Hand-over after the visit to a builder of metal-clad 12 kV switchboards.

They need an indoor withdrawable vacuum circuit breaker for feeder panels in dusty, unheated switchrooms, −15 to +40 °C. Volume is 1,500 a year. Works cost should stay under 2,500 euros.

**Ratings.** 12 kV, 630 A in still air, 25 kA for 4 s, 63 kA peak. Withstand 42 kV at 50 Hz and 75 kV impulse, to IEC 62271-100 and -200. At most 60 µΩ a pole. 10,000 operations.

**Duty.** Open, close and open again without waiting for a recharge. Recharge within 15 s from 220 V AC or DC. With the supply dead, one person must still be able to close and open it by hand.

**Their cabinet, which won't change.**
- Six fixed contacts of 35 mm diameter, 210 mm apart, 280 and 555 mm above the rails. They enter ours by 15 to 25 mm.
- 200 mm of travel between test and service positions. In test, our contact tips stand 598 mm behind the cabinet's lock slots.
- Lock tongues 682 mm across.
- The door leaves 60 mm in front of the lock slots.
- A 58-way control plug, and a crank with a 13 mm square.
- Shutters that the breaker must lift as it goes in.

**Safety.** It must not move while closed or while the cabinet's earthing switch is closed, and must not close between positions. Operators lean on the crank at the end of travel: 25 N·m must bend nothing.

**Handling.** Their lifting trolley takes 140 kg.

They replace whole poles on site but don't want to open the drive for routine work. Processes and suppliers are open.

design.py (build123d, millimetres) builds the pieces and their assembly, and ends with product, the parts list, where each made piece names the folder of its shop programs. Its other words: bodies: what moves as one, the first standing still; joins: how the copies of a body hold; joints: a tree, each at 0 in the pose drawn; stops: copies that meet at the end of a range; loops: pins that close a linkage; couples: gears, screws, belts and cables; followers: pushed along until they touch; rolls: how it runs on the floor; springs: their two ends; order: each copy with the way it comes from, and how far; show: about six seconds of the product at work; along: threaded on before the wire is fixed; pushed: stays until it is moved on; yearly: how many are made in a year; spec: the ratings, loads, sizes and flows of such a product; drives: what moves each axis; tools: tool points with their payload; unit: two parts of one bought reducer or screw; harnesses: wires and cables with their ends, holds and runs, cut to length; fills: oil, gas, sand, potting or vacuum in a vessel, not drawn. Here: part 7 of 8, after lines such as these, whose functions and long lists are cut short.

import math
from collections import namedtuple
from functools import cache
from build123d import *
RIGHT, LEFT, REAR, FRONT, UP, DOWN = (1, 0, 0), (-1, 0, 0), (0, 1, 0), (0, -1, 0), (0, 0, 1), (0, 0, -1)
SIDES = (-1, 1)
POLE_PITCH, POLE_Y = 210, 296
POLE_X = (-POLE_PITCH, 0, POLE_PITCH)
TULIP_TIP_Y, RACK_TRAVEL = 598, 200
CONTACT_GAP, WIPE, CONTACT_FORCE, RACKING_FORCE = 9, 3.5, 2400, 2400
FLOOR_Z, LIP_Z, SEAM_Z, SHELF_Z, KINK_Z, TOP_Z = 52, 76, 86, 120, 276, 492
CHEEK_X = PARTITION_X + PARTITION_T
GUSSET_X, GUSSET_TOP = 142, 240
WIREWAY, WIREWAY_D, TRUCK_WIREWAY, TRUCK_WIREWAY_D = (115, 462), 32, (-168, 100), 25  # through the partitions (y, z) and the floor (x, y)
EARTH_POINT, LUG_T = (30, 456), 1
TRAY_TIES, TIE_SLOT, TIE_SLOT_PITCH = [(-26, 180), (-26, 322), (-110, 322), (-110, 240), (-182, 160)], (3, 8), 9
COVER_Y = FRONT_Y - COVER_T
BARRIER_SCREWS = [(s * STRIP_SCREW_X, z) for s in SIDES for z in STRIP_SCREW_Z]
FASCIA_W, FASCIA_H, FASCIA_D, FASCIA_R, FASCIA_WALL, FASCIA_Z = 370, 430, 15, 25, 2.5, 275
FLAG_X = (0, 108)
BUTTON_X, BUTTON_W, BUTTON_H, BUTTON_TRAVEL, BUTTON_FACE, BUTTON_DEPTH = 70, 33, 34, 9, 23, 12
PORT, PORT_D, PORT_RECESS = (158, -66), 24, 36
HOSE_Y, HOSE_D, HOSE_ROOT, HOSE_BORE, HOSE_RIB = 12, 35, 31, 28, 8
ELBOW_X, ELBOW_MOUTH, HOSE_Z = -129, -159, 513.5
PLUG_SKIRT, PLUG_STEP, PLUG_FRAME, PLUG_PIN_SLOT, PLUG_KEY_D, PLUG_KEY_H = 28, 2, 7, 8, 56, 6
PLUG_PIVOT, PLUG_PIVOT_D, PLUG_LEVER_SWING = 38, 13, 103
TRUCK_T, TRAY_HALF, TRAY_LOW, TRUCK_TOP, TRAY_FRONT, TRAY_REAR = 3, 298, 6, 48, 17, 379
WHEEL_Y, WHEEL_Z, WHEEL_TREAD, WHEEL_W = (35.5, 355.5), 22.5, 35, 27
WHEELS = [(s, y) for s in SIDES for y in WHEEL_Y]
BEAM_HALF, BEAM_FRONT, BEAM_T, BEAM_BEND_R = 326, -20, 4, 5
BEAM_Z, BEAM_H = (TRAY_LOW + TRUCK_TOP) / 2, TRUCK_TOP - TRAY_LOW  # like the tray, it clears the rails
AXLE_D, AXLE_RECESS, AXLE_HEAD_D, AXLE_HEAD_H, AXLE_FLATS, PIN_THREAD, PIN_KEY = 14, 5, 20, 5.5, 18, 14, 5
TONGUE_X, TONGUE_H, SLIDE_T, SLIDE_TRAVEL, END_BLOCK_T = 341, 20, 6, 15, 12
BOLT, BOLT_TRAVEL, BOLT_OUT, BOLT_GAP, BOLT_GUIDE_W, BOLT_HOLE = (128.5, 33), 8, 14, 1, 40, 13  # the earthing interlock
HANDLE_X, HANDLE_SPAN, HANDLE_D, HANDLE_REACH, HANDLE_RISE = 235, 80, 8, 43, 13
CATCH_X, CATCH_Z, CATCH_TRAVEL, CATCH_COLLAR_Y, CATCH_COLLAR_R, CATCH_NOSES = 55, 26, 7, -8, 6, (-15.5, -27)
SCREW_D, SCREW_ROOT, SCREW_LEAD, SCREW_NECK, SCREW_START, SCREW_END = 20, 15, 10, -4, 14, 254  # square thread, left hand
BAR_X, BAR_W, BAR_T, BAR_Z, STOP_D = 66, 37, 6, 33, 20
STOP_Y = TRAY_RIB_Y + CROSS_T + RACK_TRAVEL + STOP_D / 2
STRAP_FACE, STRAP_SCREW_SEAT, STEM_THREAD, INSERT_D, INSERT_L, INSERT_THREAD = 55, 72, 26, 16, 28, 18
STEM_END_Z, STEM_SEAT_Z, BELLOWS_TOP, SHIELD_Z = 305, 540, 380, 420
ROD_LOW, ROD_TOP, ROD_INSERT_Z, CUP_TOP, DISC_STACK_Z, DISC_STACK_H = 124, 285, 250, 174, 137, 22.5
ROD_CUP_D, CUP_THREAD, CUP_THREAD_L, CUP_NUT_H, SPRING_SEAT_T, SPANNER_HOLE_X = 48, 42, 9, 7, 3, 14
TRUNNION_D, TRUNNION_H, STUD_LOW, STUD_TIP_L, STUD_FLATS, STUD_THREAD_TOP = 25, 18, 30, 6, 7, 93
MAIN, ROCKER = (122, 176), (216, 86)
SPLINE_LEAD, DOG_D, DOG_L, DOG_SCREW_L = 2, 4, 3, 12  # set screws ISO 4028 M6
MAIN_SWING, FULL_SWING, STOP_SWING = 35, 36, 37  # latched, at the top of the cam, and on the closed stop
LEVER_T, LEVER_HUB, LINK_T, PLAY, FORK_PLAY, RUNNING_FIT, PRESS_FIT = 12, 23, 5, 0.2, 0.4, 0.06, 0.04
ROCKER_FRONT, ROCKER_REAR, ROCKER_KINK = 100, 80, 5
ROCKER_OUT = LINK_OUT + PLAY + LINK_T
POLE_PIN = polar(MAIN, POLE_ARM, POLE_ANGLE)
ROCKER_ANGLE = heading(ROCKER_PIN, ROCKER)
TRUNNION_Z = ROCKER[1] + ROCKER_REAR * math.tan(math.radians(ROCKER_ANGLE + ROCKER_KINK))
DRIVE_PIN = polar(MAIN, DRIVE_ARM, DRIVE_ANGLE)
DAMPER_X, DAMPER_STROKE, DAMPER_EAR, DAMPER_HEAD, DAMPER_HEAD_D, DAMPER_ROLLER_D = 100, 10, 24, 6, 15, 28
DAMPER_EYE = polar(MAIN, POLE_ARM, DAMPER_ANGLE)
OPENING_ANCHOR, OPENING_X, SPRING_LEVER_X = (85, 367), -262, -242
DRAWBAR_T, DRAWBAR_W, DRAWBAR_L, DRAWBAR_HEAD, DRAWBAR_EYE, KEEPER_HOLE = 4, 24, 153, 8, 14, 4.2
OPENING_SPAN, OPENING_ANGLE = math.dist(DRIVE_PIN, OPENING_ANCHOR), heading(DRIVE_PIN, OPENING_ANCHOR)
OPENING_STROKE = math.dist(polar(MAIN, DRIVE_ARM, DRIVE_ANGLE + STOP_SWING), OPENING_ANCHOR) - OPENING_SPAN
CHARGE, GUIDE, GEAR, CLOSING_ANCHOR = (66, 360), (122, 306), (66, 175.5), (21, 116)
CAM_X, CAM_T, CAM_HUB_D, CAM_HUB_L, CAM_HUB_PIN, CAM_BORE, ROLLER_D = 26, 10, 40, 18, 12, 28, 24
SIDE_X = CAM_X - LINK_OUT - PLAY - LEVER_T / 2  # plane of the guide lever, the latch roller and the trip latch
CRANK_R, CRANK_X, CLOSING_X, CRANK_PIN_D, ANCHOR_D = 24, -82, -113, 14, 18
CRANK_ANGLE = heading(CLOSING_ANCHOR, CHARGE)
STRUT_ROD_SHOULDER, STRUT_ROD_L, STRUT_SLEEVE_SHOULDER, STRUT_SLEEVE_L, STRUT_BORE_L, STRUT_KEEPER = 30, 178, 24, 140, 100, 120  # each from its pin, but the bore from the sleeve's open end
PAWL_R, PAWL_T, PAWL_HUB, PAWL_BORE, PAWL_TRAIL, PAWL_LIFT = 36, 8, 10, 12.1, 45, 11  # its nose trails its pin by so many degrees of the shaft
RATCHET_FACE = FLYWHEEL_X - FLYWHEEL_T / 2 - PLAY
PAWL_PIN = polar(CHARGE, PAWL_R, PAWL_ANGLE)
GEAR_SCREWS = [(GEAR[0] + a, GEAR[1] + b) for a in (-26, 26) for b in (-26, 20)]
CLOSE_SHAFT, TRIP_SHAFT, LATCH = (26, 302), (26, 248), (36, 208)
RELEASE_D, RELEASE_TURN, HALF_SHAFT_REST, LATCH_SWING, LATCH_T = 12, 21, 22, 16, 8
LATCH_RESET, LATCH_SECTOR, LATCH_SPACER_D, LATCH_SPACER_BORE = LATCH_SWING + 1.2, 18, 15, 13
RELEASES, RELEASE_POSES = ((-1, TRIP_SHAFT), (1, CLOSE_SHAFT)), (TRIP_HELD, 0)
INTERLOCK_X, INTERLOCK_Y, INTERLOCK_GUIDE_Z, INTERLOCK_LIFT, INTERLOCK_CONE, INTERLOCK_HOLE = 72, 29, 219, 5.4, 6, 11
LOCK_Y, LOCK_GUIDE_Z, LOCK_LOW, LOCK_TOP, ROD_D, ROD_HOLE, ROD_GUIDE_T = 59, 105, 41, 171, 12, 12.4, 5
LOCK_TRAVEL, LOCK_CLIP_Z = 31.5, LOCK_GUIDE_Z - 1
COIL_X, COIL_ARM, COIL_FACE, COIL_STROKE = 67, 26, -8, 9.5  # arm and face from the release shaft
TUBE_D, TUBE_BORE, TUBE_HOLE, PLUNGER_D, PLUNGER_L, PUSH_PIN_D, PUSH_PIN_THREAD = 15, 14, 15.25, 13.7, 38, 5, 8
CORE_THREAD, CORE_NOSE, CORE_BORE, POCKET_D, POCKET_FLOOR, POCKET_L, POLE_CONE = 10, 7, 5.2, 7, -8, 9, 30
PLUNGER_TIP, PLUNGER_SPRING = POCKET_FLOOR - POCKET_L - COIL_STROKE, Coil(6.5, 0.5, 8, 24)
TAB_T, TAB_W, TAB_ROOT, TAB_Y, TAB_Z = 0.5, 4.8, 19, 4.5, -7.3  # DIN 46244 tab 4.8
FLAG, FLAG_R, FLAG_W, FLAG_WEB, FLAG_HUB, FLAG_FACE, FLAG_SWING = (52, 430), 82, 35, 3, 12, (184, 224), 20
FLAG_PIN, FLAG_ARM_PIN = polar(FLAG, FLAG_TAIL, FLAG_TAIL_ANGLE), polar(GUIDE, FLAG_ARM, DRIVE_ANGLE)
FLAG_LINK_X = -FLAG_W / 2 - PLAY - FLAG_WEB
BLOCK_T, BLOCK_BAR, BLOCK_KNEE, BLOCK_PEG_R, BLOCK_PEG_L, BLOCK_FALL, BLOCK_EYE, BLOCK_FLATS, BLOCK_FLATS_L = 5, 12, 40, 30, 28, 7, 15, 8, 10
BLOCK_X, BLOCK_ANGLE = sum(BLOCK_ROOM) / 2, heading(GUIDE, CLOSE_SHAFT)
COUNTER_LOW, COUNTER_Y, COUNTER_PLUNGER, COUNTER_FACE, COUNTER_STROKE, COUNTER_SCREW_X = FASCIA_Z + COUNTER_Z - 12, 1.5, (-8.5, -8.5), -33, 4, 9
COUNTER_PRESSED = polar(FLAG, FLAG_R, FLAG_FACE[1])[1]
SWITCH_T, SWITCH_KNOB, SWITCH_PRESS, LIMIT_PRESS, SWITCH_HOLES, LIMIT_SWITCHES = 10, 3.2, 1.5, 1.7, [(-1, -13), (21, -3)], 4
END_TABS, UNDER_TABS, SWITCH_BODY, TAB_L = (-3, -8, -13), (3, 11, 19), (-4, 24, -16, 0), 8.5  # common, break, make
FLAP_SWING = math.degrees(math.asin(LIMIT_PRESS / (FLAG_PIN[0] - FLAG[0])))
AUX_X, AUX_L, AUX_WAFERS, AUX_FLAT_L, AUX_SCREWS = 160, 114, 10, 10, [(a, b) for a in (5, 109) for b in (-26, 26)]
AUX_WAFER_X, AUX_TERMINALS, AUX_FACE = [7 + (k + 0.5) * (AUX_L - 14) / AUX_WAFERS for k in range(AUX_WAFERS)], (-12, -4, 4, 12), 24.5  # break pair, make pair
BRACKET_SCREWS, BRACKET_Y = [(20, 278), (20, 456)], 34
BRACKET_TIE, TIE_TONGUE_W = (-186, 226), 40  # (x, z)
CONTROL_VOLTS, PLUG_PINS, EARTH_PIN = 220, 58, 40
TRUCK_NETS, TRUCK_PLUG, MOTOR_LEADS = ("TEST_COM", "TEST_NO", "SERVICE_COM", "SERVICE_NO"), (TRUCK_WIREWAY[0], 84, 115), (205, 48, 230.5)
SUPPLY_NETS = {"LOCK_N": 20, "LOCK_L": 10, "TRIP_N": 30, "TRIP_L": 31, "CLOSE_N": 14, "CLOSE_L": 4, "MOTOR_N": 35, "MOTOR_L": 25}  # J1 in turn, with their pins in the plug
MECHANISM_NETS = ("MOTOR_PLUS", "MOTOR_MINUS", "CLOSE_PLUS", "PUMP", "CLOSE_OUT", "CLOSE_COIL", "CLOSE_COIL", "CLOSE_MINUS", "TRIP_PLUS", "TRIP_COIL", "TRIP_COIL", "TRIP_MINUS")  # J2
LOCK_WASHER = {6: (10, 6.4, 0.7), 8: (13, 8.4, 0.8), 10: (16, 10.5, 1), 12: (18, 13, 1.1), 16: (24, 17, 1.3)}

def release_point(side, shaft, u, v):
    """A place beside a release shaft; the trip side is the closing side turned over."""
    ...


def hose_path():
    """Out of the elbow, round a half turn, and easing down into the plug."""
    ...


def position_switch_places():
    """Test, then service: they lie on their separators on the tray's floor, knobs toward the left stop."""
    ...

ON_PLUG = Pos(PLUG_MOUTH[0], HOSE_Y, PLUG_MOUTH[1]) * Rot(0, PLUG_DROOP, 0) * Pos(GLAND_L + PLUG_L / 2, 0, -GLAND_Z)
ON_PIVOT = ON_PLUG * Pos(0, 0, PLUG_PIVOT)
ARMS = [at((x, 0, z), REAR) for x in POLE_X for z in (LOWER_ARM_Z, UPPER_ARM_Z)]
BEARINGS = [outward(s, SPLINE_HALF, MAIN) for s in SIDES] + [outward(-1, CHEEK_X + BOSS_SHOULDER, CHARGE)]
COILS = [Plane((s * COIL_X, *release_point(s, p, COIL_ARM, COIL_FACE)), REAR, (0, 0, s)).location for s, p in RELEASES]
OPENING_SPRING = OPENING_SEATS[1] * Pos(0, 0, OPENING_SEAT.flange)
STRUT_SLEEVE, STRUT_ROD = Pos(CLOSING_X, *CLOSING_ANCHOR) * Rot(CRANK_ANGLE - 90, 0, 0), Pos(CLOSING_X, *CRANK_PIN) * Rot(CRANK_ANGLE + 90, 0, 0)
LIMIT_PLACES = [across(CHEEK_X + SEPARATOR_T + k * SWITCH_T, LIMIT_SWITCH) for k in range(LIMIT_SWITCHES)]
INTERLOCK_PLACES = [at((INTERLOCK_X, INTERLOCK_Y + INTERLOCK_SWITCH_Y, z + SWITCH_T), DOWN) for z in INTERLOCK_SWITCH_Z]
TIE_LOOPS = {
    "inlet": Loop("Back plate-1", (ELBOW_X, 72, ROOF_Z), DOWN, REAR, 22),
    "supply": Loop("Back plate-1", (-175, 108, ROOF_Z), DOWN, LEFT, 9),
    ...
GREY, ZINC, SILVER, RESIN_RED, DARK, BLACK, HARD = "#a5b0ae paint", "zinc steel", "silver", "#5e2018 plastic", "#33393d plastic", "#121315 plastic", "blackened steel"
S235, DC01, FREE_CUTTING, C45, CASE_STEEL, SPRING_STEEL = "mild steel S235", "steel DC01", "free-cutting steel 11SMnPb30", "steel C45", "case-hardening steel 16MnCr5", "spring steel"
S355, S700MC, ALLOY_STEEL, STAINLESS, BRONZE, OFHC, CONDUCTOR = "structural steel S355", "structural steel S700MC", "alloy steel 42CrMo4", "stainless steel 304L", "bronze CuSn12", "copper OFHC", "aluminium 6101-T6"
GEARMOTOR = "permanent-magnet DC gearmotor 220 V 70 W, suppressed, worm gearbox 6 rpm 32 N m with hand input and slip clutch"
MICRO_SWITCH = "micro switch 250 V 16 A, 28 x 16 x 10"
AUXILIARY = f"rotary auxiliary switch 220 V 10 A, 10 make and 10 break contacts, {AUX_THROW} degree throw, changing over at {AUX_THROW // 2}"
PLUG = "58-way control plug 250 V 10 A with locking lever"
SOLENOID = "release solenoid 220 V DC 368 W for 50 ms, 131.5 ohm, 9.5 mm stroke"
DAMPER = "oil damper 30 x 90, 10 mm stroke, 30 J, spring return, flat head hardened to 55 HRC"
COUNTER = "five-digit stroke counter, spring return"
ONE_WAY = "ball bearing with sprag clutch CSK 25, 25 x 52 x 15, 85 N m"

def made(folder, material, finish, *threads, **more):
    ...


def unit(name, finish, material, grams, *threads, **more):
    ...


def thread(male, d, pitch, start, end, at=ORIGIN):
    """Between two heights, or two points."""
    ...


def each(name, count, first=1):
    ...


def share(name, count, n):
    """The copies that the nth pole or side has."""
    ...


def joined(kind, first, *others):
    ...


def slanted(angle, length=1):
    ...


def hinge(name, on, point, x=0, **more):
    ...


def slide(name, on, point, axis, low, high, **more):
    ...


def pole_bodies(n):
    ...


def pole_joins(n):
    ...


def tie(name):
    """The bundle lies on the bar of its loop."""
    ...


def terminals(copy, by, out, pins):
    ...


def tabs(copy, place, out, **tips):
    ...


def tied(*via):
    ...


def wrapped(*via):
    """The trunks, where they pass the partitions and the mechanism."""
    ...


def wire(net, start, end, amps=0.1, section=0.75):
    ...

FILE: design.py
def control_harness():
    hose = hose_path()
    common, breaks, makes = [(u, SWITCH_BODY[2] - TAB_L, SWITCH_T / 2) for u in UNDER_TABS]
    used_tabs = [{"nc": breaks}, {"nc": breaks}, {"no": makes}, {"nc": breaks, "no": makes}]
    coil_tabs = {f"A{k}": (TAB_ROOT + TAB_L, s * TAB_Y, TAB_Z) for k, s in enumerate(SIDES, 1)}
    aux_pins = {f"{wafer}{k}": (AUX_X + x, GUIDE[0] - AUX_FACE, GUIDE[1] + z) for wafer, x in enumerate(AUX_WAFER_X, 1) for k, z in enumerate(AUX_TERMINALS, 1)}
    free_pins = (pin for pin in range(1, PLUG_PINS + 1) if pin not in (*SUPPLY_NETS.values(), EARTH_PIN))
    return {
        "name": "Control", "after": "Control plug-1",
        "ends": {
            "plug": {"on": "Control plug-1", "drawn": "Control plug-1", "by": f"heavy-duty {PLUG_PINS}", "at": tuple((ON_PLUG * Pos(0, 0, PLUG_SKIRT)).position), "out": (-0.8, 0, 0.6), "fitted_in_place": True},
            "supplies": {"board": "Control board-1", "ref": "J1", "fitted_in_place": True},
            "mechanism": {"board": "Control board-1", "ref": "J2", "fitted_in_place": True},
            "earth": {"on": "Earth screw-1", "by": "ring M6", "at": (-CHEEK_X, *EARTH_POINT), "out": REAR, "row": LEFT},
            "auxiliary": terminals("Auxiliary switch-1", "ferrule", FRONT, aux_pins),
            **{f"limit{n}": tabs(f"Limit switch-{n}", place, DOWN, com=common, **used) for n, (place, used) in enumerate(zip(LIMIT_PLACES, used_tabs), 1)},
            "gearmotor": {"on": "Gearmotor case-1", "by": "lead", "at": MOTOR_LEADS, "out": UP},
            **{f"interlock{n}": tabs(f"Interlock switch-{n}", place, REAR, com=common, **used) for n, (place, used) in enumerate(zip(INTERLOCK_PLACES, ({"nc": breaks}, {"no": makes})), 1)},
            **{f"{name} coil": tabs(f"Coil bobbin-{n}", COILS[n - 1], REAR, **coil_tabs) for n, _, name, _ in RELEASE_NAMES},
            "truck plug": {"by": "Mini-Fit 2x2", "at": TRUCK_PLUG, "out": UP, "row": RIGHT, "mates": "Truck.socket"},
        },
        "holds": {
            **{name: tie(name) for name in TIE_LOOPS}, "fork": {"at": (-166, 108, 255), "along": (0, -0.6, -0.8)},
            "tongue": {"tie": "Board bracket-1", "at": (BRACKET_TIE[0], BRACKET_Y + 5, BRACKET_TIE[1]), "along": LEFT},
        },
        "runs": [
            {"via": ["plug", 652, *[tuple(hose @ (k / 10) + (0, HOSE_Y, 0)) for k in range(10, 0, -1)], (ELBOW_X, HOSE_Y, HOSE_Z), (ELBOW_X, HOSE_Y, 461), "inlet"], "in": "Corrugated hose-1"},
            tied("inlet", 70, (-140, 99, 463), "supply", 150, (-210, 92, 469), (-222, 60, 477), (-222, 32, 473), "supplies"),
            ["inlet", 140, (-110, 92, 452), (-70, 88, 454), "earth"],
            wrapped("inlet", 71, (-116, 102, 461), "left", 86, "middle", 86, "right", 71, "bay", 100, (205, 105, 462), "switch", 115, (228, 30, 458), (254, 22, 432), "side"),
            tied("side", 148, (248, 26, 355), (224, 50, 316), "auxiliary"),
            wrapped("right", 110, (112, 120, 440), "right wall"),
            ["right wall", 135, (102, 124, 350), (96, 136, 315), (92, 134, 288), (104, 127, 280), "chain", 51, (143, 120, 272), "motor", 120, (160, 60, 262), (198, 48, 258), "gearmotor"],
            *[["right wall", 145 - n * SWITCH_T, (102, 127, 348), (90, 132, 335), (place.position.X + 2, 122, 344), f"limit{n}"] for n, place in enumerate(LIMIT_PLACES, 1)],
            ["right wall", 150, (99, 130, 340), (90, 137, 305), (78, 130, 284), (68, 114, 286), "closing coil"],
            ["right wall", 140, (101, 131, 340), (92, 139, 305), (72, 134, 274), "interlock"],
            *[["interlock", 84 + 5 * n, (72, 124, 226), (80, 106, 224 - n * SWITCH_T), f"interlock{n}"] for n in (1, 2)],
            wrapped("left", 120, (-130, 122, 460), (-160, 123, 442), "left wall", 108, "board"),
            tied("board", 52, "fork", 98, (-160, 62, 229), "tongue", 80, (-220, 28, 230), "mechanism"),
            ["fork", 88, (-150, 121, 278), "trip", 70, (-74, 122, 274), "trip coil"],
            ["fork", 96, (-166, 90, 222), "truck", 43, "truck plug"],
        ],
        "wires": [
            ["PE", f"plug.{EARTH_PIN}", "earth.1", "2.5 mm2 green-yellow"],
            wire("MOTOR_PLUS", "mechanism.1", "limit1.com", 0.5), wire("MOTOR_A", "limit1.nc", "gearmotor.1", 0.5),
            wire("MOTOR_MINUS", "mechanism.2", "limit2.com", 0.5), wire("MOTOR_B", "limit2.nc", "gearmotor.2", 0.5),
            wire("CLOSE_OUT", "mechanism.5", "interlock1.com"), wire("CLOSE_RACKED", "interlock1.nc", "limit3.com"), wire("CLOSE_READY", "limit3.no", "auxiliary.11"),
            wire("CLOSE_PLUS", "auxiliary.13", "interlock2.com"), wire("PUMP", "interlock2.no", "auxiliary.14"),
            wire("CLOSE_COIL", "mechanism.7", "closing coil.A1"), wire("CLOSE_MINUS", "mechanism.8", "closing coil.A2"),
            wire("TRIP_COIL", "mechanism.11", "trip coil.A1"), wire("TRIP_MINUS", "mechanism.12", "trip coil.A2"),
            *[wire(f"CHARGED_{tab.upper()}", f"plug.{next(free_pins)}", f"limit4.{tab}") for tab in ("com", "nc", "no")],
            *[wire(MECHANISM_NETS[pin - 1], f"mechanism.{pin}", f"auxiliary.{terminal}") for pin, terminal in ((3, 13), (4, 14), (6, 12), (9, 23), (10, 24))],
            # 48 single wires pass the hose: a bundle of 16, which fills under half of the elbow's bore
            *[wire(net, f"plug.{pin}", f"supplies.{n}", 0.5 if net.startswith("MOTOR") else 0.1) for n, (net, pin) in enumerate(SUPPLY_NETS.items(), 1)],
            *[wire(net, f"plug.{next(free_pins)}", f"truck plug.{n}", section=0.5) for n, net in enumerate(TRUCK_NETS, 1)],
            *[wire(f"AUX_{wafer}{k}", f"plug.{next(free_pins)}", f"auxiliary.{wafer}{k}", section=0.5) for wafer in range(3, AUX_WAFERS + 1) for k in range(1, 5)],
        ],
    }


def truck_harness():
    common, _, makes = [(SWITCH_BODY[1] + TAB_L, v, SWITCH_T / 2) for v in END_TABS]
    return {
        "name": "Truck", "after": "Position switch screw-4",
        "ends": {
            "socket": {"by": "Mini-Fit 2x2", "at": TRUCK_PLUG, "out": DOWN, "row": RIGHT, "mates": "Control.truck plug", "after": "Control plug-1"},
            **{name: tabs(f"Position switch-{n}", place, REAR, com=common, no=makes) for n, (name, place) in enumerate(zip(("test", "service"), position_switch_places()), 1)},
        },
        "holds": {f"tie{n}": {"tie": "Truck tray-1", "at": (*p, TRAY_LOW + TRUCK_T + bundle / 2), "along": REAR} for n, (p, bundle) in enumerate(zip(TRAY_TIES, (5, 5, 6, 6, 6)), 1)},
        "runs": [
            ["service", 63, "tie1", 144, "tie2", 145, (-36, 354, 14), (-68, 366, 14), (-100, 354, 14), "tie3", 83, "tie4", 120, "tie5", 150, (-172, 112, 20), (*TRUCK_WIREWAY, FLOOR_Z), "socket"],
            ["test", 105, (-75, 356, 14), "tie3"],
        ],
        "wires": [wire(net, f"socket.{n}", tab) for n, (net, tab) in enumerate(zip(TRUCK_NETS, ("test.com", "test.no", "service.com", "service.no")), 1)],
    }

# Screws and nuts in metal that have no lock washer are set with thread locker.
# Needles, pins, latch faces, ratchet, pawl lifter, strut and drawbars are put in with a synthetic grease that does not gum; the tulips with contact grease.
STANDARD_PARTS = {
    "ISO7045 M6x10": ["Cover screw"], "ISO7045 M6x12": ["Strip screw", "Barrier screw"], "ISO7045 M6x20": ["Socket screw"], "ISO10642 M6x16": ["Earth bar screw"], "ISO4032 M6": ["Earth bar nut", "Stop roller nut", "Interlock nut"],
    "ISO7045 M4x6": ["Auxiliary switch screw"], "ISO7045 M4x12": ["Bracket screw"], "ISO7045 M4x10": ["Paddle screw"],
    "ISO7045 M3x6": ["Board screw"], "ISO7045 M3x20": ["Position switch screw"], "ISO4762 M3x50": ["Limit switch screw"], "ISO7045 M3x30": ["Interlock switch screw"],
    "ISO4032 M3": ["Limit switch nut", "Position switch nut", "Interlock switch nut"], "ISO10642 M4x10": ["Catch guide screw"], "TAPPING 3.5x9.5": ["Fascia screw"],
    "ISO4017 M6x12": ["Barrier bolt", "Earth screw"], "ISO4017 M6x16": ["Damper screw", "Gearmotor screw", "Interlock screw"], "ISO4017 M8x30": ["Ramp bolt"], "ISO7089 M8": ["Ramp washer"], "ISO7089 M16": ["Arm seat washer"],
    "ISO4762 M3x10": ["Counter screw"], "ISO4762 M4x10": ["Coil screw"], "ISO4762 M5x16": ["Handle screw"],
    "ISO4762 M6x16": ["Racking nut screw", "Travel stop screw"], "ISO4762 M8x35": ["Strap screw"], "ISO4017 M8x50": ["Hook post screw"],
    "ISO4762 M10x20": ["Pole bolt"], "ISO4762 M12x20": ["Truck bolt"], "ISO4762 M12x45": ["Stem screw"], "ISO4762 M16x140": ["Arm bolt"],
    "ISO4032 M10": ["Axle nut", "Guide pin nut"], "ISO4032 M12": ["Stud nut"], "STANDOFF M3x8": ["Board standoff"],
    "CLINCH M6": ["Barrier nut", "Roof nut", "Floor nut", "Cover nut", "Strip nut", "Earth nut"],
    "ISO2338 4x6": ["Cover pin"], "ISO2338 4x24": ["Cross pin"], "ISO2338 4x30": ["Flag cam pin"], "ISO2338 4x40": ["End block pin"], "ISO2338 5x20": ["Paddle stop", "Buffer pin"],
    "ISO2338 5x28": ["Sprocket pin", "Flywheel peg", "Block peg"], "ISO2338 6x40": ["Hub pin"],
    "DIN6799 4": ["Flag link clip"], "DIN6799 5": ["Push rod clip"], "DIN6799 6": ["Flag rod clip"],
    "DIN6799 8": ["Link clip", "Lock pin clip", "Interlock clip", "Roller clip", "Shaft clip", "Latch clip", "Earthing bolt clip", "Damper pin clip"], "DIN6799 12": ["Pivot clip", "Crank pin clip", "Hook pin clip", "Anchor clip"],
    "BEARING 6005": ["Bearing inner ring", "Bearing outer ring"],
}
NUMBERED_POLES = list(enumerate(POLE_X, 1))
NUMBERED_SIDES = [(1, -1, "left"), (2, 1, "right")]
WALLS = ["Left side wall-1", "Right side wall-1"]
RELEASE_NAMES = [(1, -1, "trip", TRIP_SHAFT), (2, 1, "closing", CLOSE_SHAFT)]
CRANK_TURNS = 360 * RACK_TRAVEL / SCREW_LEAD

product = {
    "name": "Indoor withdrawable vacuum circuit breaker, 12 kV 630 A 25 kA",
    "yearly": 1500,
    "pieces": {
        "Back plate": made("back_plate", S235, GREY),
        "Floor pan": made("floor_pan", S235, GREY),
        "Left side wall": made("left_side_wall", S235, GREY),
        "Right side wall": made("right_side_wall", S235, GREY),
        "Lifting pocket": made("lifting_pocket", DC01, GREY),
        "Pivot tube": made("pivot_tube", S235, GREY),
        "Left partition": made("left_partition", S235, GREY),
        "Right partition": made("right_partition", S235, GREY),
        "Spring gusset": made("spring_gusset", S235, GREY),
        "Motor gusset": made("motor_gusset", S235, GREY),
        "Closed stop": made("closed_stop", S235, GREY),
        "Shelf rib": made("shelf_rib", S235, GREY),
        "Bearing boss": made("bearing_boss", S235, GREY),
        "Clutch boss": made("clutch_boss", S235, GREY),
        "Pawl lifter": made("pawl_lifter", S355, GREY),
        "Post boss": made("post_boss", S235, GREY),
        "Stud guide": made("stud_guide", S235, GREY),
        "Housing foot": made("housing_foot", S235, GREY),
        "Rod guide": made("rod_guide", S235, GREY),
        "Interlock shelf": made("interlock_shelf", S235, GREY),
        "Interlock lug": made("interlock_lug", S235, GREY),
        "Counter shelf": made("counter_shelf", S235, GREY),
        "Tie loop": made("tie_loop", DC01, GREY),
        "Front cover": made("front_cover", DC01, GREY),
        "Barrier plate": made("barrier_plate", DC01, GREY),
        "Left side strip": made("left_side_strip", DC01, GREY),
        "Right side strip": made("right_side_strip", DC01, GREY),
        "Plug striker": made("plug_striker", DC01, GREY),
        "Shutter ramp": made("shutter_ramp", DC01, ZINC),
        "Ramp spacer": made("ramp_spacer", S235, ZINC),
        "Fascia": made("fascia", "PC-ABS V0", DARK),
        "Fascia panel": made("fascia_panel", "acrylic", BLACK),
        "Flag window": made("flag_window", "acrylic", "clear"),
        "Counter window": made("counter_window", "acrylic", "clear"),
        "Open button": made("button", "PC-ABS V0", "#c01824 plastic"),
        "Close button": made("button", "PC-ABS V0", "#12a088 plastic"),
        "Push rod": made("push_rod", FREE_CUTTING, ZINC),
        "Button spring": made("button_spring", SPRING_STEEL, ZINC),

        "Truck tray": made("truck_tray", S235, ZINC),
        "Tray cross plate": made("tray_cross_plate", S355, ZINC),
        "Thrust rib": made("thrust_rib", S355, ZINC),
        "Tray rear plate": made("tray_rear_plate", S235, ZINC),
        "Wheel": made("wheel", C45, ZINC),
        "Stub axle": made("stub_axle", C45, ZINC, thread(True, 10, 1.5, 0, -PIN_THREAD)),
        "Guide pin": made("guide_pin", FREE_CUTTING, ZINC, thread(True, 10, 1.5, 0, -PIN_THREAD)),
        "Earth bar": made("earth_bar", "copper ETP", "copper"),
        "Racking nut": made("racking_nut", BRONZE, "bronze"),
        "Crossbeam": made("crossbeam", S700MC, ZINC),
        "Beam stiffener": made("beam_stiffener", S700MC, ZINC),
        "End block": made("end_block", S235, ZINC),
        "Tail guide": made("tail_guide", S235, ZINC),
        "Lock slide": made("lock_slide", S355, ZINC),
        "Slide spring": made("slide_spring", SPRING_STEEL, ZINC),
        "Handle": made("handle", S235, "chrome"),
        "Left handle catch": made("left_handle_catch", C45, ZINC),
        "Right handle catch": made("right_handle_catch", C45, ZINC),
        "Tip guide": made("tip_guide", S355, ZINC),
        "Screw dog": made("screw_dog", C45, ZINC),
        "Earthing bolt": made("earthing_bolt", C45, ZINC),
        "Bolt guide": made("bolt_guide", S355, ZINC),
        "Catch spring": made("catch_spring", SPRING_STEEL, ZINC),
        "Catch guide": made("catch_guide", S235, ZINC),
        "Crank socket": made("crank_socket", "cast steel", ZINC),
        "Racking screw": made("racking_screw", C45, "steel"),
        "Guide bar": made("guide_bar", S235, ZINC),
        "Travel stop": made("travel_stop", FREE_CUTTING, ZINC),

        "Pole body": made("pole_body", "cast epoxy", RESIN_RED),
        "Pole insert": made("pole_insert", "brass C360", "brass"),
        "Upper terminal": made("upper_terminal", CONDUCTOR, SILVER),
        "Lower terminal": made("lower_terminal", CONDUCTOR, SILVER),
        "Ceramic envelope": made("ceramic_envelope", "ceramic Al2O3", "white plastic"),
        "End cap": made("end_cap", STAINLESS, "stainless steel"),
        "Silicone jacket": made("silicone_jacket", "silicone", "grey rubber"),
        "Vapour shield": made("vapour_shield", OFHC, "copper"),
        "Fixed stem": made("fixed_stem", OFHC, SILVER),
        "Moving stem": made("moving_stem", OFHC, SILVER, thread(False, 12, 1.75, STEM_END_Z, STEM_END_Z + STEM_THREAD)),
        "Contact cup": made("contact_cup", OFHC, "copper"),
        "Contact support": made("contact_support", STAINLESS, "stainless steel"),
        "Contact disc": made("contact_disc", "copper-chromium contact", "copper"),
        "Bellows": made("bellows", "stainless steel 316L", "stainless steel"),
        "Bellows shield": made("bellows_shield", STAINLESS, "stainless steel"),
        "Guide bush": made("guide_bush", "PA6-GF30 V0", "white plastic"),
        "Flexible strap": made("flexible_strap", "laminated busbar copper", "copper"),
        "Strap clamp": made("strap_clamp", S235, ZINC),
        "Inner shed": made("inner_shed", "silicone HTV", "grey rubber"),
        "Pull rod": made("pull_rod", "cast epoxy", RESIN_RED),
        "Rod insert": made("rod_insert", C45, ZINC, thread(True, 12, 1.75, STEM_END_Z - 1, STEM_END_Z + STEM_THREAD - 4)),
        "Rod cup": made("rod_cup", FREE_CUTTING, ZINC, thread(False, CUP_THREAD, 1.5, ROD_LOW, ROD_LOW + CUP_THREAD_L)),
        "Cup nut": made("cup_nut", FREE_CUTTING, ZINC, thread(True, CUP_THREAD, 1.5, 0, CUP_NUT_H)),
        "Drive stud": made("drive_stud", C45, ZINC, thread(True, 12, 1.75, STUD_LOW + STUD_TIP_L, STUD_THREAD_TOP)),
        "Stud sleeve": made("stud_sleeve", C45, ZINC),
        "Spring seat": made("spring_seat", C45, HARD),
        "Trunnion": made("trunnion", C45, ZINC, thread(False, 12, 1.75, (0, TRUNNION_H / 2, 0), (0, -TRUNNION_H / 2, 0))),
        "Slide block": made("slide_block", BRONZE, "bronze"),
        "Contact arm": made("contact_arm", CONDUCTOR, SILVER),
        "Arm sleeve": made("arm_sleeve", "silicone HTV", RESIN_RED),
        "Tulip disc": made("tulip_disc", "stainless steel 304", "stainless steel"),
        "Tulip finger": made("tulip_finger", "copper ETP", SILVER),

        "Main shaft": made("main_shaft", C45, "steel"),
        "Short lever": made("short_lever", S355, ZINC),
        "Long lever": made("long_lever", S355, ZINC),
        "Shaft sleeve": made("shaft_sleeve", BRONZE, "bronze"),
        "Pole link": made("pole_link", S355, ZINC),
        "Link spacer": made("link_spacer", S355, ZINC),
        "Lever pin": made("lever_pin", ALLOY_STEEL, HARD),
        "Rocker pin": made("rocker_pin", ALLOY_STEEL, HARD),
        "Rocker plate": made("rocker_plate", S355, ZINC),
        "Rocker hub": made("rocker_hub", S355, ZINC),
        "Rocker pivot": made("rocker_pivot", ALLOY_STEEL, HARD),
        "Hook pin": made("hook_pin", C45, HARD),
        "Hook post": made("hook_post", C45, HARD),
        "Opening spring": made("opening_spring", SPRING_STEEL, HARD),
        "Drawbar": made("drawbar", S355, ZINC),
        "Opening seat": made("opening_seat", S355, ZINC),
        "Damper roller": made("damper_roller", "bearing steel 100Cr6", "steel"),
        "Damper pin": made("damper_pin", ALLOY_STEEL, HARD),
        "Lock pin": made("lock_pin", ALLOY_STEEL, HARD),
        "Lock spring": made("lock_spring", SPRING_STEEL, ZINC),
        "Interlock rod": made("interlock_rod", C45, ZINC),
        "Charging shaft": made("charging_shaft", C45, "steel"),
        "Closing cam": made("closing_cam", CASE_STEEL, HARD),
        "Flywheel": made("flywheel", S355, HARD),
        "Drive pawl": made("drive_pawl", CASE_STEEL, HARD),
        "Pawl pin": made("pawl_pin", ALLOY_STEEL, HARD),
        "Pawl spring": made("pawl_spring", SPRING_STEEL, "steel"),
        "Crank": made("crank", ALLOY_STEEL, ZINC),
        "Crank pin": made("crank_pin", ALLOY_STEEL, HARD),
        "Strut rod": made("strut_rod", C45, HARD),
        "Strut sleeve": made("strut_sleeve", FREE_CUTTING, HARD),
        "Closing seat": made("closing_seat", C45, HARD),
        "Left anchor spacer": made("left_anchor_spacer", S235, ZINC),
        "Right anchor spacer": made("right_anchor_spacer", S235, ZINC),
        "Anchor pin": made("anchor_pin", C45, HARD),
        "Closing spring": made("closing_spring", SPRING_STEEL, HARD),
        "Chain wheel": made("chain_wheel", C45, HARD),
        "Motor sprocket": made("motor_sprocket", C45, HARD),
        "Guide shaft": made("guide_shaft", C45, "steel"),
        "Guide lever": made("guide_lever", S355, ZINC),
        "Flag lever": made("flag_lever", S355, ZINC),
        "Drive link": made("drive_link", S355, ZINC),
        "Roller": made("roller", "bearing steel 100Cr6", "steel"),
        "Roller pin": made("roller_pin", CASE_STEEL, HARD),
        "Trip half-shaft": made("trip_half_shaft", ALLOY_STEEL, HARD),
        "Closing shaft": made("closing_shaft", ALLOY_STEEL, HARD),
        "Closing latch": made("closing_latch", CASE_STEEL, HARD),
        "Closing block": made("closing_block", S355, ZINC),
        "Block spacer": made("block_spacer", S235, ZINC),
        "Trip latch": made("trip_latch", CASE_STEEL, HARD),
        "Latch pivot": made("latch_pivot", ALLOY_STEEL, HARD),
        "Left latch spacer": made("left_latch_spacer", S235, ZINC),
        "Right latch spacer": made("right_latch_spacer", S235, ZINC),
        "Paddle": made("paddle", S355, ZINC),
        "Torsion spring": made("torsion_spring", SPRING_STEEL, "steel"),
        "Half-shaft spring": made("half_shaft_spring", SPRING_STEEL, "steel"),
        "Latch spring": made("latch_spring", SPRING_STEEL, "steel"),
        "Flag rod": made("flag_rod", FREE_CUTTING, ZINC),
        "Position flag": made("flag", "acetal (POM)", "#159a52 plastic"),
        "Charge flag": made("flag", "acetal (POM)", "#e06a24 plastic"),
        "Flag link": made("flag_link", S235, ZINC),
        "Switch flap": made("switch_flap", DC01, ZINC),
        "Flag pin": made("flag_pin", FREE_CUTTING, ZINC),
        "Flag lever pin": made("flag_lever_pin", FREE_CUTTING, ZINC),
        "Flag cam": made("flag_cam", "PA6", "white plastic"),
        "Partition separator": made("partition_separator", "PC V0", "white plastic"),
        "Tray separator": made("tray_separator", "PC V0", "white plastic"),
        "Board bracket": made("board_bracket", DC01, ZINC),
        "Control board": made("control_board", "FR4", "green plastic"),

        "Shaft cap": unit("domed hole plug 47", "#b4b6b2 plastic", "LDPE", 5),
        "Tray plug": unit("snap-in hole plug 22 for a panel of 3", BLACK, "LDPE", 1),
        "Lifting label": unit("self-adhesive label 30 x 36", "#d8c060 plastic", "PET", 0.4),
        "Warning label": unit("self-adhesive label 100 x 110", "#e8b800 plastic", "PET", 4),
        "Rating plate": unit("self-adhesive rating plate 169 x 71", "#2a2e32 plastic", "PET", 5),
        "Plug label": unit("self-adhesive label 82 x 68", "#8a9094 plastic", "PET", 2),
        "Beam label": unit("self-adhesive label 22 x 22", "white plastic", "PET", 0.2),
        "Hose elbow": unit("conduit elbow M32 for corrugated hose 35", DARK, "PA6", 50, thread(True, 32, 1.5, 0, -13)),
        "Elbow nut": unit("gland lock nut M32 x 1.5", DARK, "PA6", 4, thread(False, 32, 1.5, 0, 6)),
        "Corrugated hose": unit("corrugated conduit hose 35 x 28", "#1c1d1f plastic", "PA6", 90),
        "Control plug": unit(PLUG, DARK, "PA6-GF30 V0", 420),
        "Plug lever": unit(PLUG, DARK, "PA6-GF30 V0", 60),
        "Position switch": unit(MICRO_SWITCH, BLACK, "PBT-GF30 V0", 7),
        "Position switch knob": unit(MICRO_SWITCH, "red plastic", "PBT-GF30 V0", 0.2),
        "Limit switch": unit(MICRO_SWITCH, BLACK, "PBT-GF30 V0", 7),
        "Limit switch knob": unit(MICRO_SWITCH, "red plastic", "PBT-GF30 V0", 0.2),
        "Interlock switch": unit(MICRO_SWITCH, BLACK, "PBT-GF30 V0", 7),
        "Interlock switch knob": unit(MICRO_SWITCH, "red plastic", "PBT-GF30 V0", 0.2),
        "Getter": unit("zirconium getter ring 52 x 42 on stainless strip", "steel", STAINLESS, 3),
        "Stem washer": unit("conical spring washer DIN 6796 M12, 29 x 13 x 3", HARD, SPRING_STEEL, 12),
        "Sealing disc": unit("sealing disc DIN 470 32 x 2", ZINC, DC01, 12),
        "Stud bush": unit("PTFE-lined bronze bush ISO 3547 14 x 16 x 10", "bronze", BRONZE, 3.8),
        "Contact spring": unit("disc spring stack, 10 x DIN 2093 B 40, 1500 N fitted, 2400 N at 3.5 mm", HARD, SPRING_STEEL, 110),
        "Ring spring": unit("garter spring, coil 5, wire 1, mean ring 50 free and 66 fitted, 44 N fitted, non-magnetic", "stainless steel", "stainless spring steel 301", 12),  # 23 N at each finger's end, 26 on the fixed contact
        **{name: unit("circlip DIN 471 25 x 1.2", HARD, SPRING_STEEL, 2, flexible=True) for name in ("Main shaft circlip", "Chain wheel circlip")},
        "Partition bush": unit("PTFE-lined bronze bush ISO 3547 12 x 14 x 5", "bronze", BRONZE, 1.7),
        "Guide lever bush": unit("PTFE-lined bronze bush ISO 3547 12 x 14 x 12", "bronze", BRONZE, 4),
        "Block bush": unit("PTFE-lined bronze bush ISO 3547 12 x 14 x 5", "bronze", BRONZE, 1.7),
        "Latch bush": unit("PTFE-lined bronze bush ISO 3547 12 x 14 x 8", "bronze", BRONZE, 2.7),
        "Strut bush": unit("PTFE-lined bronze bush ISO 3547 14 x 16 x 12", "bronze", BRONZE, 4.6),
        "Needle bearing": unit("drawn cup needle bearing HK 1210, 12 x 16 x 10", "steel", "bearing steel 100Cr6", 4.6),
        "Rocker bush": unit("PTFE-lined bronze bush ISO 3547 16 x 18 x 15", "bronze", BRONZE, 6.5),
        "Partition grommet": unit("rubber grommet 26 x 32 for a panel of 5", "black rubber", "rubber", 4),
        "Floor grommet": unit("rubber grommet 19 x 25 for a panel of 4", "black rubber", "rubber", 3),
        "Release buffer": unit("rubber buffer sleeve 10 x 4.6 x 10, 90 Shore A", "black rubber", "rubber", 0.8),
        "Damper": unit(DAMPER, HARD, C45, 420),
        "Damper rod": unit(DAMPER, "chrome", C45, 55),
        "Coil yoke": unit(SOLENOID, ZINC, S235, 116),
        "Coil bobbin": unit(SOLENOID, "white plastic", "PA6-GF30 V0", 7),
        "Coil winding": unit(SOLENOID, "copper", "copper winding", 66),
        "Coil core": unit(SOLENOID, ZINC, FREE_CUTTING, 20, thread(True, CORE_THREAD, 1.5, CORE_NOSE, -1.5)),
        "Core nut": unit(SOLENOID, ZINC, FREE_CUTTING, 5.6, thread(False, CORE_THREAD, 1.5, 0, 5)),
        "Plunger tube": unit(SOLENOID, "brass", "brass C260", 10),
        "Plunger": unit(SOLENOID, "nickel", FREE_CUTTING, 40, thread(False, 4, 0.7, PLUNGER_TIP, PLUNGER_TIP - PUSH_PIN_THREAD - 2)),
        "Push pin": unit(SOLENOID, "stainless steel", "stainless steel 304", 7.4, thread(True, 4, 0.7, PLUNGER_TIP, PLUNGER_TIP - PUSH_PIN_THREAD)),
        "Push pin clip": unit(SOLENOID, HARD, SPRING_STEEL, 0.2),
        "Plunger spring": unit(SOLENOID, "stainless steel", "stainless spring steel 301", 0.3),
        "Stop roller": unit("cam follower KR 16", "steel", "bearing steel 100Cr6", 19, thread(True, 6, 1, -8, -16)),
        "One-way clutch": unit(ONE_WAY, "steel", "bearing steel 100Cr6", 95),
        "One-way clutch ring": unit(ONE_WAY, "steel", "bearing steel 100Cr6", 45),
        "Pawl peg": unit("slotted spring pin ISO 8752 5 x 14", HARD, SPRING_STEEL, 1.3),
        "Latch peg": unit("slotted spring pin ISO 8752 5 x 24", HARD, SPRING_STEEL, 2.3),
        "Lever set screw": unit("set screw with dog point ISO 4028 M6 x 12", HARD, ALLOY_STEEL, 1.6, thread(True, 6, 1, 0, DOG_L - DOG_SCREW_L)),
        "Screw dog pin": unit("slotted spring pin ISO 8752 4 x 28", HARD, SPRING_STEEL, 1.7),
        "Crank peg": unit("slotted spring pin ISO 8752 4 x 28", HARD, SPRING_STEEL, 1.7),
        "Latch stop": unit("hardened dowel pin DIN 6325 5 m6 x 100", "steel", "bearing steel 100Cr6", 15),
        "Ramp nut": unit("self-clinching nut M8 for a hole of 10.5", ZINC, C45, 3.6, thread(False, 8, 1.25, 5.5, -1.4)),
        "Beam nut": unit("hexagon weld nut DIN 929 M6, bare", ZINC, S235, 3.1, thread(False, 6, 1, 5, -0.8)),  # plated with the beam
        **{name: unit("large washer ISO 7093, 3.2 x 9 x 0.8", ZINC, DC01, 0.35) for name in ("Tray washer", "Partition washer", "Shelf washer")},
        "Chain wheel bush": unit("PTFE-lined bronze bush ISO 3547 25 x 28 x 30", "bronze", BRONZE, 30),
        "Chain": unit("roller chain 06B-1, 9.525 mm pitch, 60 links", HARD, C45, 235),
        "Gearmotor case": unit(GEARMOTOR, "aluminium", "aluminium A380", 2300, *[thread(False, 6, 1, 0, 14, (y - GEAR[0], z - GEAR[1])) for y, z in GEAR_SCREWS]),
        "Gearmotor shaft": unit(GEARMOTOR, "steel", C45, 80),
        "Hand charging shaft": unit(GEARMOTOR, HARD, C45, 70),
        "Counter": unit(COUNTER, BLACK, "ABS", 30, *[thread(False, 3, 0.5, 0, 9, (s * COUNTER_SCREW_X, 0)) for s in SIDES]),
        "Counter plunger": unit(COUNTER, "steel", FREE_CUTTING, 8),
        "Auxiliary switch": unit(AUXILIARY, "#2f5f96 plastic", "PC V0", 380),
        "Auxiliary switch rotor": unit(AUXILIARY, "steel", FREE_CUTTING, 40),
        **{name: unit("conical lock washer M{}, {} x {} x {}".format(d, *LOCK_WASHER[d]), HARD, SPRING_STEEL, grams)
           for name, d, grams in (("Earth lock washer", 6, 0.3), ("Gearmotor lock washer", 6, 0.3), ("Strap washer", 8, 0.5), ("Ramp lock washer", 8, 0.5), ("Pole bolt washer", 10, 0.9), ("Truck bolt washer", 12, 1), ("Stud lock washer", 12, 1), ("Arm washer", 16, 2.3))},
        **{name: {"bought": size} for size, names in STANDARD_PARTS.items() for name in names},
    },
    "bodies": {
        "breaker": ["Back plate-1"],
        **{f"wheel {n}": [f"Wheel-{n}"] for n in range(1, len(WHEELS) + 1)},
        "racking": ["Crossbeam-1", "Beam stiffener-1", "Beam label-1", "Crank socket-1", *each("End block pin", 4), *each("Catch guide screw", 4),
                    *[copy for name in ("End block", "Tail guide", "Tip guide", "Catch guide", "Catch spring", "Socket screw", "Beam nut", "Guide bar", "Travel stop", "Travel stop screw", "Slide spring") for copy in each(name, 2)]],
        "racking screw": ["Racking screw-1", "Screw dog-1", "Screw dog pin-1"],
        **{f"{side} handle": [f"Lock slide-{n}", f"Handle-{n}", *share("Handle screw", 2, n)] for n, _, side in NUMBERED_SIDES},
        **{f"{side} catch": [f"{side.title()} handle catch-1"] for _, _, side in NUMBERED_SIDES},
        "test switch": ["Position switch knob-1"],
        "service switch": ["Position switch knob-2"],
        "closing interlock": ["Interlock rod-1", *each("Interlock clip", 2), "Interlock screw-1", "Interlock nut-1"],
        **{f"interlock switch {n}": [f"Interlock switch knob-{n}"] for n in (1, 2)},
        "earthing interlock": ["Earthing bolt-1", "Earthing bolt clip-1"],
        "racking lock": ["Lock pin-1", "Lock pin clip-1"],
        "charging": ["Charging shaft-1", "Closing cam-1", "Stop roller-1", "Crank-1", "Crank pin-1", "Crank pin clip-1", "One-way clutch ring-1", "Chain wheel-1", "Flag cam-1", "Flag cam pin-1",
                     "Flywheel-1", "Stop roller nut-1", "Crank peg-1", *each("Hub pin", 3), "Bearing inner ring-3", "Chain wheel bush-1", "Chain wheel circlip-1", "Pawl pin-1", "Flywheel peg-1", "Pawl spring-1"],
        "strut sleeve": ["Strut sleeve-1", "Closing seat-1"],
        "strut rod": ["Strut rod-1", "Strut bush-1", "Closing seat-2"],
        "lower drawbar": ["Drawbar-1", "Opening seat-1"],
        "upper drawbar": ["Drawbar-2", "Opening seat-2"],
        "drive pawl": ["Drive pawl-1", "Pawl peg-1"],
        "motor": ["Gearmotor shaft-1", "Motor sprocket-1", "Sprocket pin-1"],
        "hand charging": ["Hand charging shaft-1"],
        "main shaft": ["Main shaft-1", "Hook pin-1", *each("Bearing inner ring", 2), *each("Main shaft circlip", 2), *each("Short lever", 5), *each("Long lever", 3), *each("Shaft sleeve", 2), *each("Lever set screw", 10),
                       "Hook pin clip-1", "Damper roller-1", "Damper pin-1", "Damper pin clip-1"],  # the damper roller turns on its pin
        "drive link": [copy for name in ("Drive link", "Roller", "Needle bearing", "Roller pin", "Roller clip") for copy in each(name, 2)],  # the rollers turn on their pins
        "guide shaft": ["Guide shaft-1", "Guide lever-1", "Guide lever bush-1", "Block peg-1", "Flag lever-1", "Auxiliary switch rotor-1", *each("Cross pin", 2), *share("Shaft clip", 2, 3)],
        **pole_bodies(1), **pole_bodies(2), **pole_bodies(3),
        "damper": ["Damper rod-1"],
        "closing block": ["Closing block-1", "Block bush-1"],
        "trip latch": ["Trip latch-1", "Latch bush-1", "Latch peg-1"],
        "trip shaft": ["Trip half-shaft-1", "Paddle-1", *share("Paddle screw", 2, 1), *share("Shaft clip", 2, 1)],
        "closing shaft": ["Closing shaft-1", "Paddle-2", "Closing latch-1", "Cross pin-3", *share("Paddle screw", 2, 2), *share("Shaft clip", 2, 2)],
        "trip button": ["Open button-1", "Push rod-1", "Push rod clip-1"],
        "closing button": ["Close button-1", "Push rod-2", "Push rod clip-2"],
        **{f"{name} plunger": [f"Plunger-{n}", f"Push pin-{n}", f"Push pin clip-{n}"] for n, _, name, _ in RELEASE_NAMES},
        "flag link": ["Flag link-1", "Flag pin-1", "Flag lever pin-1", *each("Flag link clip", 2)],
        "position flag": ["Position flag-1"],
        "charge flag": ["Charge flag-1"],
        "switch flap": ["Switch flap-1"],
        **{f"limit switch {n}": [f"Limit switch knob-{n}"] for n in range(1, LIMIT_SWITCHES + 1)},
        "counter": ["Counter plunger-1"],
        "plug lever": ["Plug lever-1"],
    },
    "joins": [
        # Stitched fillet welds
        *joined("weld", "Back plate-1", "Floor pan-1", "Left partition-1", "Right partition-1", *WALLS, "Spring gusset-1", "Motor gusset-1", *each("Shelf rib", 6), *each("Lifting pocket", 2), *each("Stud guide", 3), "Pawl lifter-1"),
        *joined("weld", "Floor pan-1", "Left partition-1", "Right partition-1", *WALLS, "Spring gusset-1", "Motor gusset-1", *each("Housing foot", 4)),
        *joined("weld", "Left partition-1", "Bearing boss-3", "Rod guide-1", "Counter shelf-1"),
        *joined("weld", "Right partition-1", "Clutch boss-1", "Interlock shelf-1", "Interlock lug-1", "Closed stop-1"),
        ["Post boss-1", "Left side wall-1", "weld"],
        *[[f"Tie loop-{n}", loop.plate, "weld"] for n, loop in enumerate(TIE_LOOPS.values(), 1)],
        *joined("weld", "Truck tray-1", "Tray rear plate-1", *each("Tray cross plate", 2), *each("Thrust rib", 4), *each("Bolt guide", 2)),
        *[join for plate in each("Tray cross plate", 2) for join in joined("weld", plate, *each("Thrust rib", 4))],
        *joined("weld", "Crossbeam-1", "Beam stiffener-1", *each("Beam nut", 2), *each("Tail guide", 2), *each("Tip guide", 2), *each("Guide bar", 2)),
        *[join for n in (1, 2) for join in (
            *joined("weld", WALLS[n - 1], f"Bearing boss-{n}", f"Lifting pocket-{n}", f"Pivot tube-{n}"),
            [f"Shaft cap-{n}", WALLS[n - 1], "snap"], [f"Lifting label-{n}", WALLS[n - 1], "glue"],
            *joined("press", WALLS[n - 1], *share("Strip nut", 2, n), *share("Ramp nut", 2, n)),
            *joined("press", f"End block-{n}", *share("End block pin", 2, n)))],
        *joined("press", "Crossbeam-1", *each("End block pin", 4)),
        *joined("glue", "Fascia-1", "Fascia panel-1", "Rating plate-1", "Counter window-1", *each("Flag window", 2)),
        ["Warning label-1", "Front cover-1", "glue"], ["Plug label-1", "Barrier plate-1", "glue"], ["Beam label-1", "Beam stiffener-1", "glue"],
        ["Push rod-1", "Open button-1", "press"], ["Push rod-2", "Close button-1", "press"],
        *joined("press", "Barrier plate-1", *each("Barrier nut", len(BARRIER_SCREWS))),
        *joined("press", "Back plate-1", *each("Cover pin", 2), *each("Roof nut", 3)),
        *joined("press", "Floor pan-1", *each("Floor nut", 2), *each("Cover nut", 2)),
        *joined("press", "Board bracket-1", *each("Board standoff", 4)),
        *joined("snap", "Truck tray-1", *each("Tray plug", 4)),
        *joined("snap", "Corrugated hose-1", "Hose elbow-1", "Control plug-1"),
        *pole_joins(1), *pole_joins(2), *pole_joins(3),
        *[[f"Arm sleeve-{n}", f"Contact arm-{n}", "press"] for n in range(1, len(ARMS) + 1)],
        *[[f"Bearing outer ring-{n}", f"Bearing boss-{n}", "press"] for n in range(1, len(BEARINGS) + 1)],
        *joined("press", "Main shaft-1", *each("Bearing inner ring", 2)),
        *joined("press", "Charging shaft-1", "One-way clutch ring-1", "Flag cam pin-1", *each("Hub pin", 3), "Bearing inner ring-3"),
        ["One-way clutch-1", "Clutch boss-1", "press"], ["Chain wheel bush-1", "Chain wheel-1", "press"], *joined("press", "Flywheel-1", "Pawl pin-1", "Flywheel peg-1"),
        *joined("press", "Guide shaft-1", *each("Cross pin", 2)),
        *joined("press", "Left partition-1", "Earth nut-1", "Paddle stop-1", "Buffer pin-1", "Latch stop-1", *share("Partition bush", 3, 1)),
        *joined("press", "Right partition-1", "Paddle stop-2", "Buffer pin-2", "Latch stop-1", *share("Partition bush", 3, 2)),
        *[[f"Release buffer-{n}", f"Buffer pin-{n}", "press"] for n in (1, 2)],
        *joined("press", "Guide lever-1", "Guide lever bush-1", "Block peg-1"),
        *joined("press", "Closing block-1", "Block bush-1"), ["Latch bush-1", "Trip latch-1", "press"], ["Strut bush-1", "Strut rod-1", "press"],
        *[join for n in (1, 2) for join in ([f"Needle bearing-{n}", f"Roller-{n}", "press"], [f"Opening seat-{n}", f"Drawbar-{n}", "weld"])],
        *joined("press", "Crank-1", "Crank pin-1", "Crank peg-1"), ["Hook pin-1", "Long lever-3", "press"],
        ["Sprocket pin-1", "Gearmotor shaft-1", "press"], ["Cross pin-3", "Closing shaft-1", "press"], ["Latch peg-1", "Trip latch-1", "press"],
        ["Pawl peg-1", "Drive pawl-1", "press"], *joined("press", "Screw dog pin-1", "Screw dog-1", "Racking screw-1"),
    ],
    "joints": [
        *[hinge(f"wheel {n}", "breaker", (y, WHEEL_Z), s * (TRAY_HALF + WHEEL_W / 2)) for n, (s, y) in enumerate(WHEELS, 1)],
        slide("racking", "breaker", (0, 0, BEAM_Z), FRONT, 0, RACK_TRAVEL),  # in the cabinet the beam stands and the breaker moves
        hinge("racking screw", "racking", (BEAM_FRONT, BEAM_Z), axis=REAR, range=[0, CRANK_TURNS]),
        *[slide(f"{side} handle", "racking", (s * HANDLE_X, 0, BEAM_Z), (-s, 0, 0), 0, SLIDE_TRAVEL) for _, s, side in NUMBERED_SIDES],
        *[slide(f"{side} catch", "racking", (s * CATCH_X, 0, CATCH_Z), REAR, 0, CATCH_TRAVEL + PLAY) for _, s, side in NUMBERED_SIDES],
        slide("test switch", "breaker", (STOP_D / 2 - BAR_X, STOP_Y, 14), LEFT, 0, SWITCH_PRESS),
        slide("service switch", "breaker", (STOP_D / 2 - BAR_X, STOP_Y - RACK_TRAVEL, 14), LEFT, -SWITCH_PRESS, 0),
        slide("closing interlock", "breaker", (INTERLOCK_X, INTERLOCK_Y, INTERLOCK_GUIDE_Z), UP, 0, INTERLOCK_LIFT),
        *[slide(f"interlock switch {n}", "breaker", tuple(place.position), REAR, 0, SWITCH_PRESS + 0.3) for n, place in enumerate(INTERLOCK_PLACES, 1)],
        slide("earthing interlock", "breaker", (TRAY_HALF, *BOLT), LEFT, 0, BOLT_TRAVEL),
        *[joint for (_, s, name, shaft), turned in zip(RELEASE_NAMES, RELEASE_POSES) for joint in (
            slide(f"{name} button", "breaker", (s * BUTTON_X, COVER_Y, FASCIA_Z), REAR, 0, BUTTON_TRAVEL),
            slide(f"{name} plunger", "breaker", (s * COIL_X, *release_point(s, shaft, COIL_ARM, COIL_FACE)), (0, 0, s), 0, COIL_STROKE),
            hinge(f"{name} shaft", "breaker", shaft, axis=(s, 0, 0), range=[-turned, RELEASE_TURN - turned]))],
        hinge("charging", "breaker", CHARGE, after={"closing button": BUTTON_TRAVEL, "main shaft": FULL_SWING}),  # one way only; it halts on the closing latch at every turn
        hinge("drive pawl", "charging", PAWL_PIN, RATCHET_FACE - PAWL_T / 2, range=[0, PAWL_LIFT + 3.5]),
        hinge("motor", "breaker", GEAR, GUSSET_X),
        hinge("hand charging", "breaker", (0, FASCIA_Z + PORT[1]), PORT[0], axis=REAR),
        hinge("main shaft", "breaker", MAIN, range=[0, STOP_SWING]),
        hinge("strut sleeve", "breaker", CLOSING_ANCHOR, CLOSING_X),
        slide("strut rod", "strut sleeve", tuple((STRUT_SLEEVE * Pos(0, 0, STRUT_KEEPER)).position), slanted(CRANK_ANGLE + 180), 0, 2 * CRANK_R),
        hinge("upper drawbar", "breaker", OPENING_ANCHOR, OPENING_X - DRAWBAR_T / 2),
        slide("lower drawbar", "upper drawbar", tuple(OPENING_SPRING.position), slanted(OPENING_ANGLE + 180), 0, OPENING_STROKE),
        hinge("drive link", "main shaft", DRIVE_PIN, CAM_X),
        hinge("guide shaft", "breaker", GUIDE),
        hinge("closing block", "breaker", GUIDE, BLOCK_X, range=[0, BLOCK_FALL]),
        hinge("trip latch", "breaker", LATCH, SIDE_X, range=[0, LATCH_RESET]),
        *[joint for n, x in NUMBERED_POLES for joint in (
            hinge(f"link {n}", "main shaft", POLE_PIN, x),
            hinge(f"rocker {n}", "breaker", ROCKER, x),
            *[slide(f"slide block {k}", f"rocker {n}", (x + s * ROCKER_OUT, POLE_Y, TRUNNION_Z), slanted(ROCKER_ANGLE + ROCKER_KINK), -0.5, 0.5) for k, s in enumerate(SIDES, 2 * n - 1)],
            slide(f"stroke {n}", "breaker", (x, POLE_Y, TRUNNION_Z), UP, 0, CONTACT_GAP + WIPE + 0.5),
            slide(f"wipe {n}", f"stroke {n}", (x, POLE_Y, DISC_STACK_Z), DOWN, 0, WIPE + 0.5))],
        slide("damper", "breaker", (DAMPER_X, DAMPER_EYE[0], SHELF_Z), UP, 0, DAMPER_STROKE),
        slide("racking lock", "breaker", (-INTERLOCK_X, LOCK_Y, LOCK_GUIDE_Z), DOWN, 0, LOCK_TRAVEL),
        hinge("flag link", "guide shaft", FLAG_ARM_PIN, FLAG_LINK_X),
        hinge("position flag", "breaker", FLAG, FLAG_X[0] - FLAG_HUB),

        hinge("charge flag", "breaker", FLAG, FLAG_X[1] - FLAG_HUB, axis=LEFT, range=[0, FLAG_SWING + 0.3]),
        hinge("switch flap", "breaker", FLAG, LIMIT_PLACES[2].position.X, axis=LEFT, range=[0, FLAP_SWING + 0.3]),
        *[slide(f"limit switch {n}", "breaker", tuple(place.position), DOWN, 0, LIMIT_PRESS + 0.3) for n, place in enumerate(LIMIT_PLACES, 1)],
        slide("counter", "breaker", (*COUNTER_PLUNGER, COUNTER_PRESSED), UP, 0, COUNTER_STROKE),
        hinge("plug lever", "breaker", (HOSE_Y, ON_PIVOT.position.Z), ON_PIVOT.position.X, axis=FRONT, range=[0, PLUG_LEVER_SWING]),
    ],
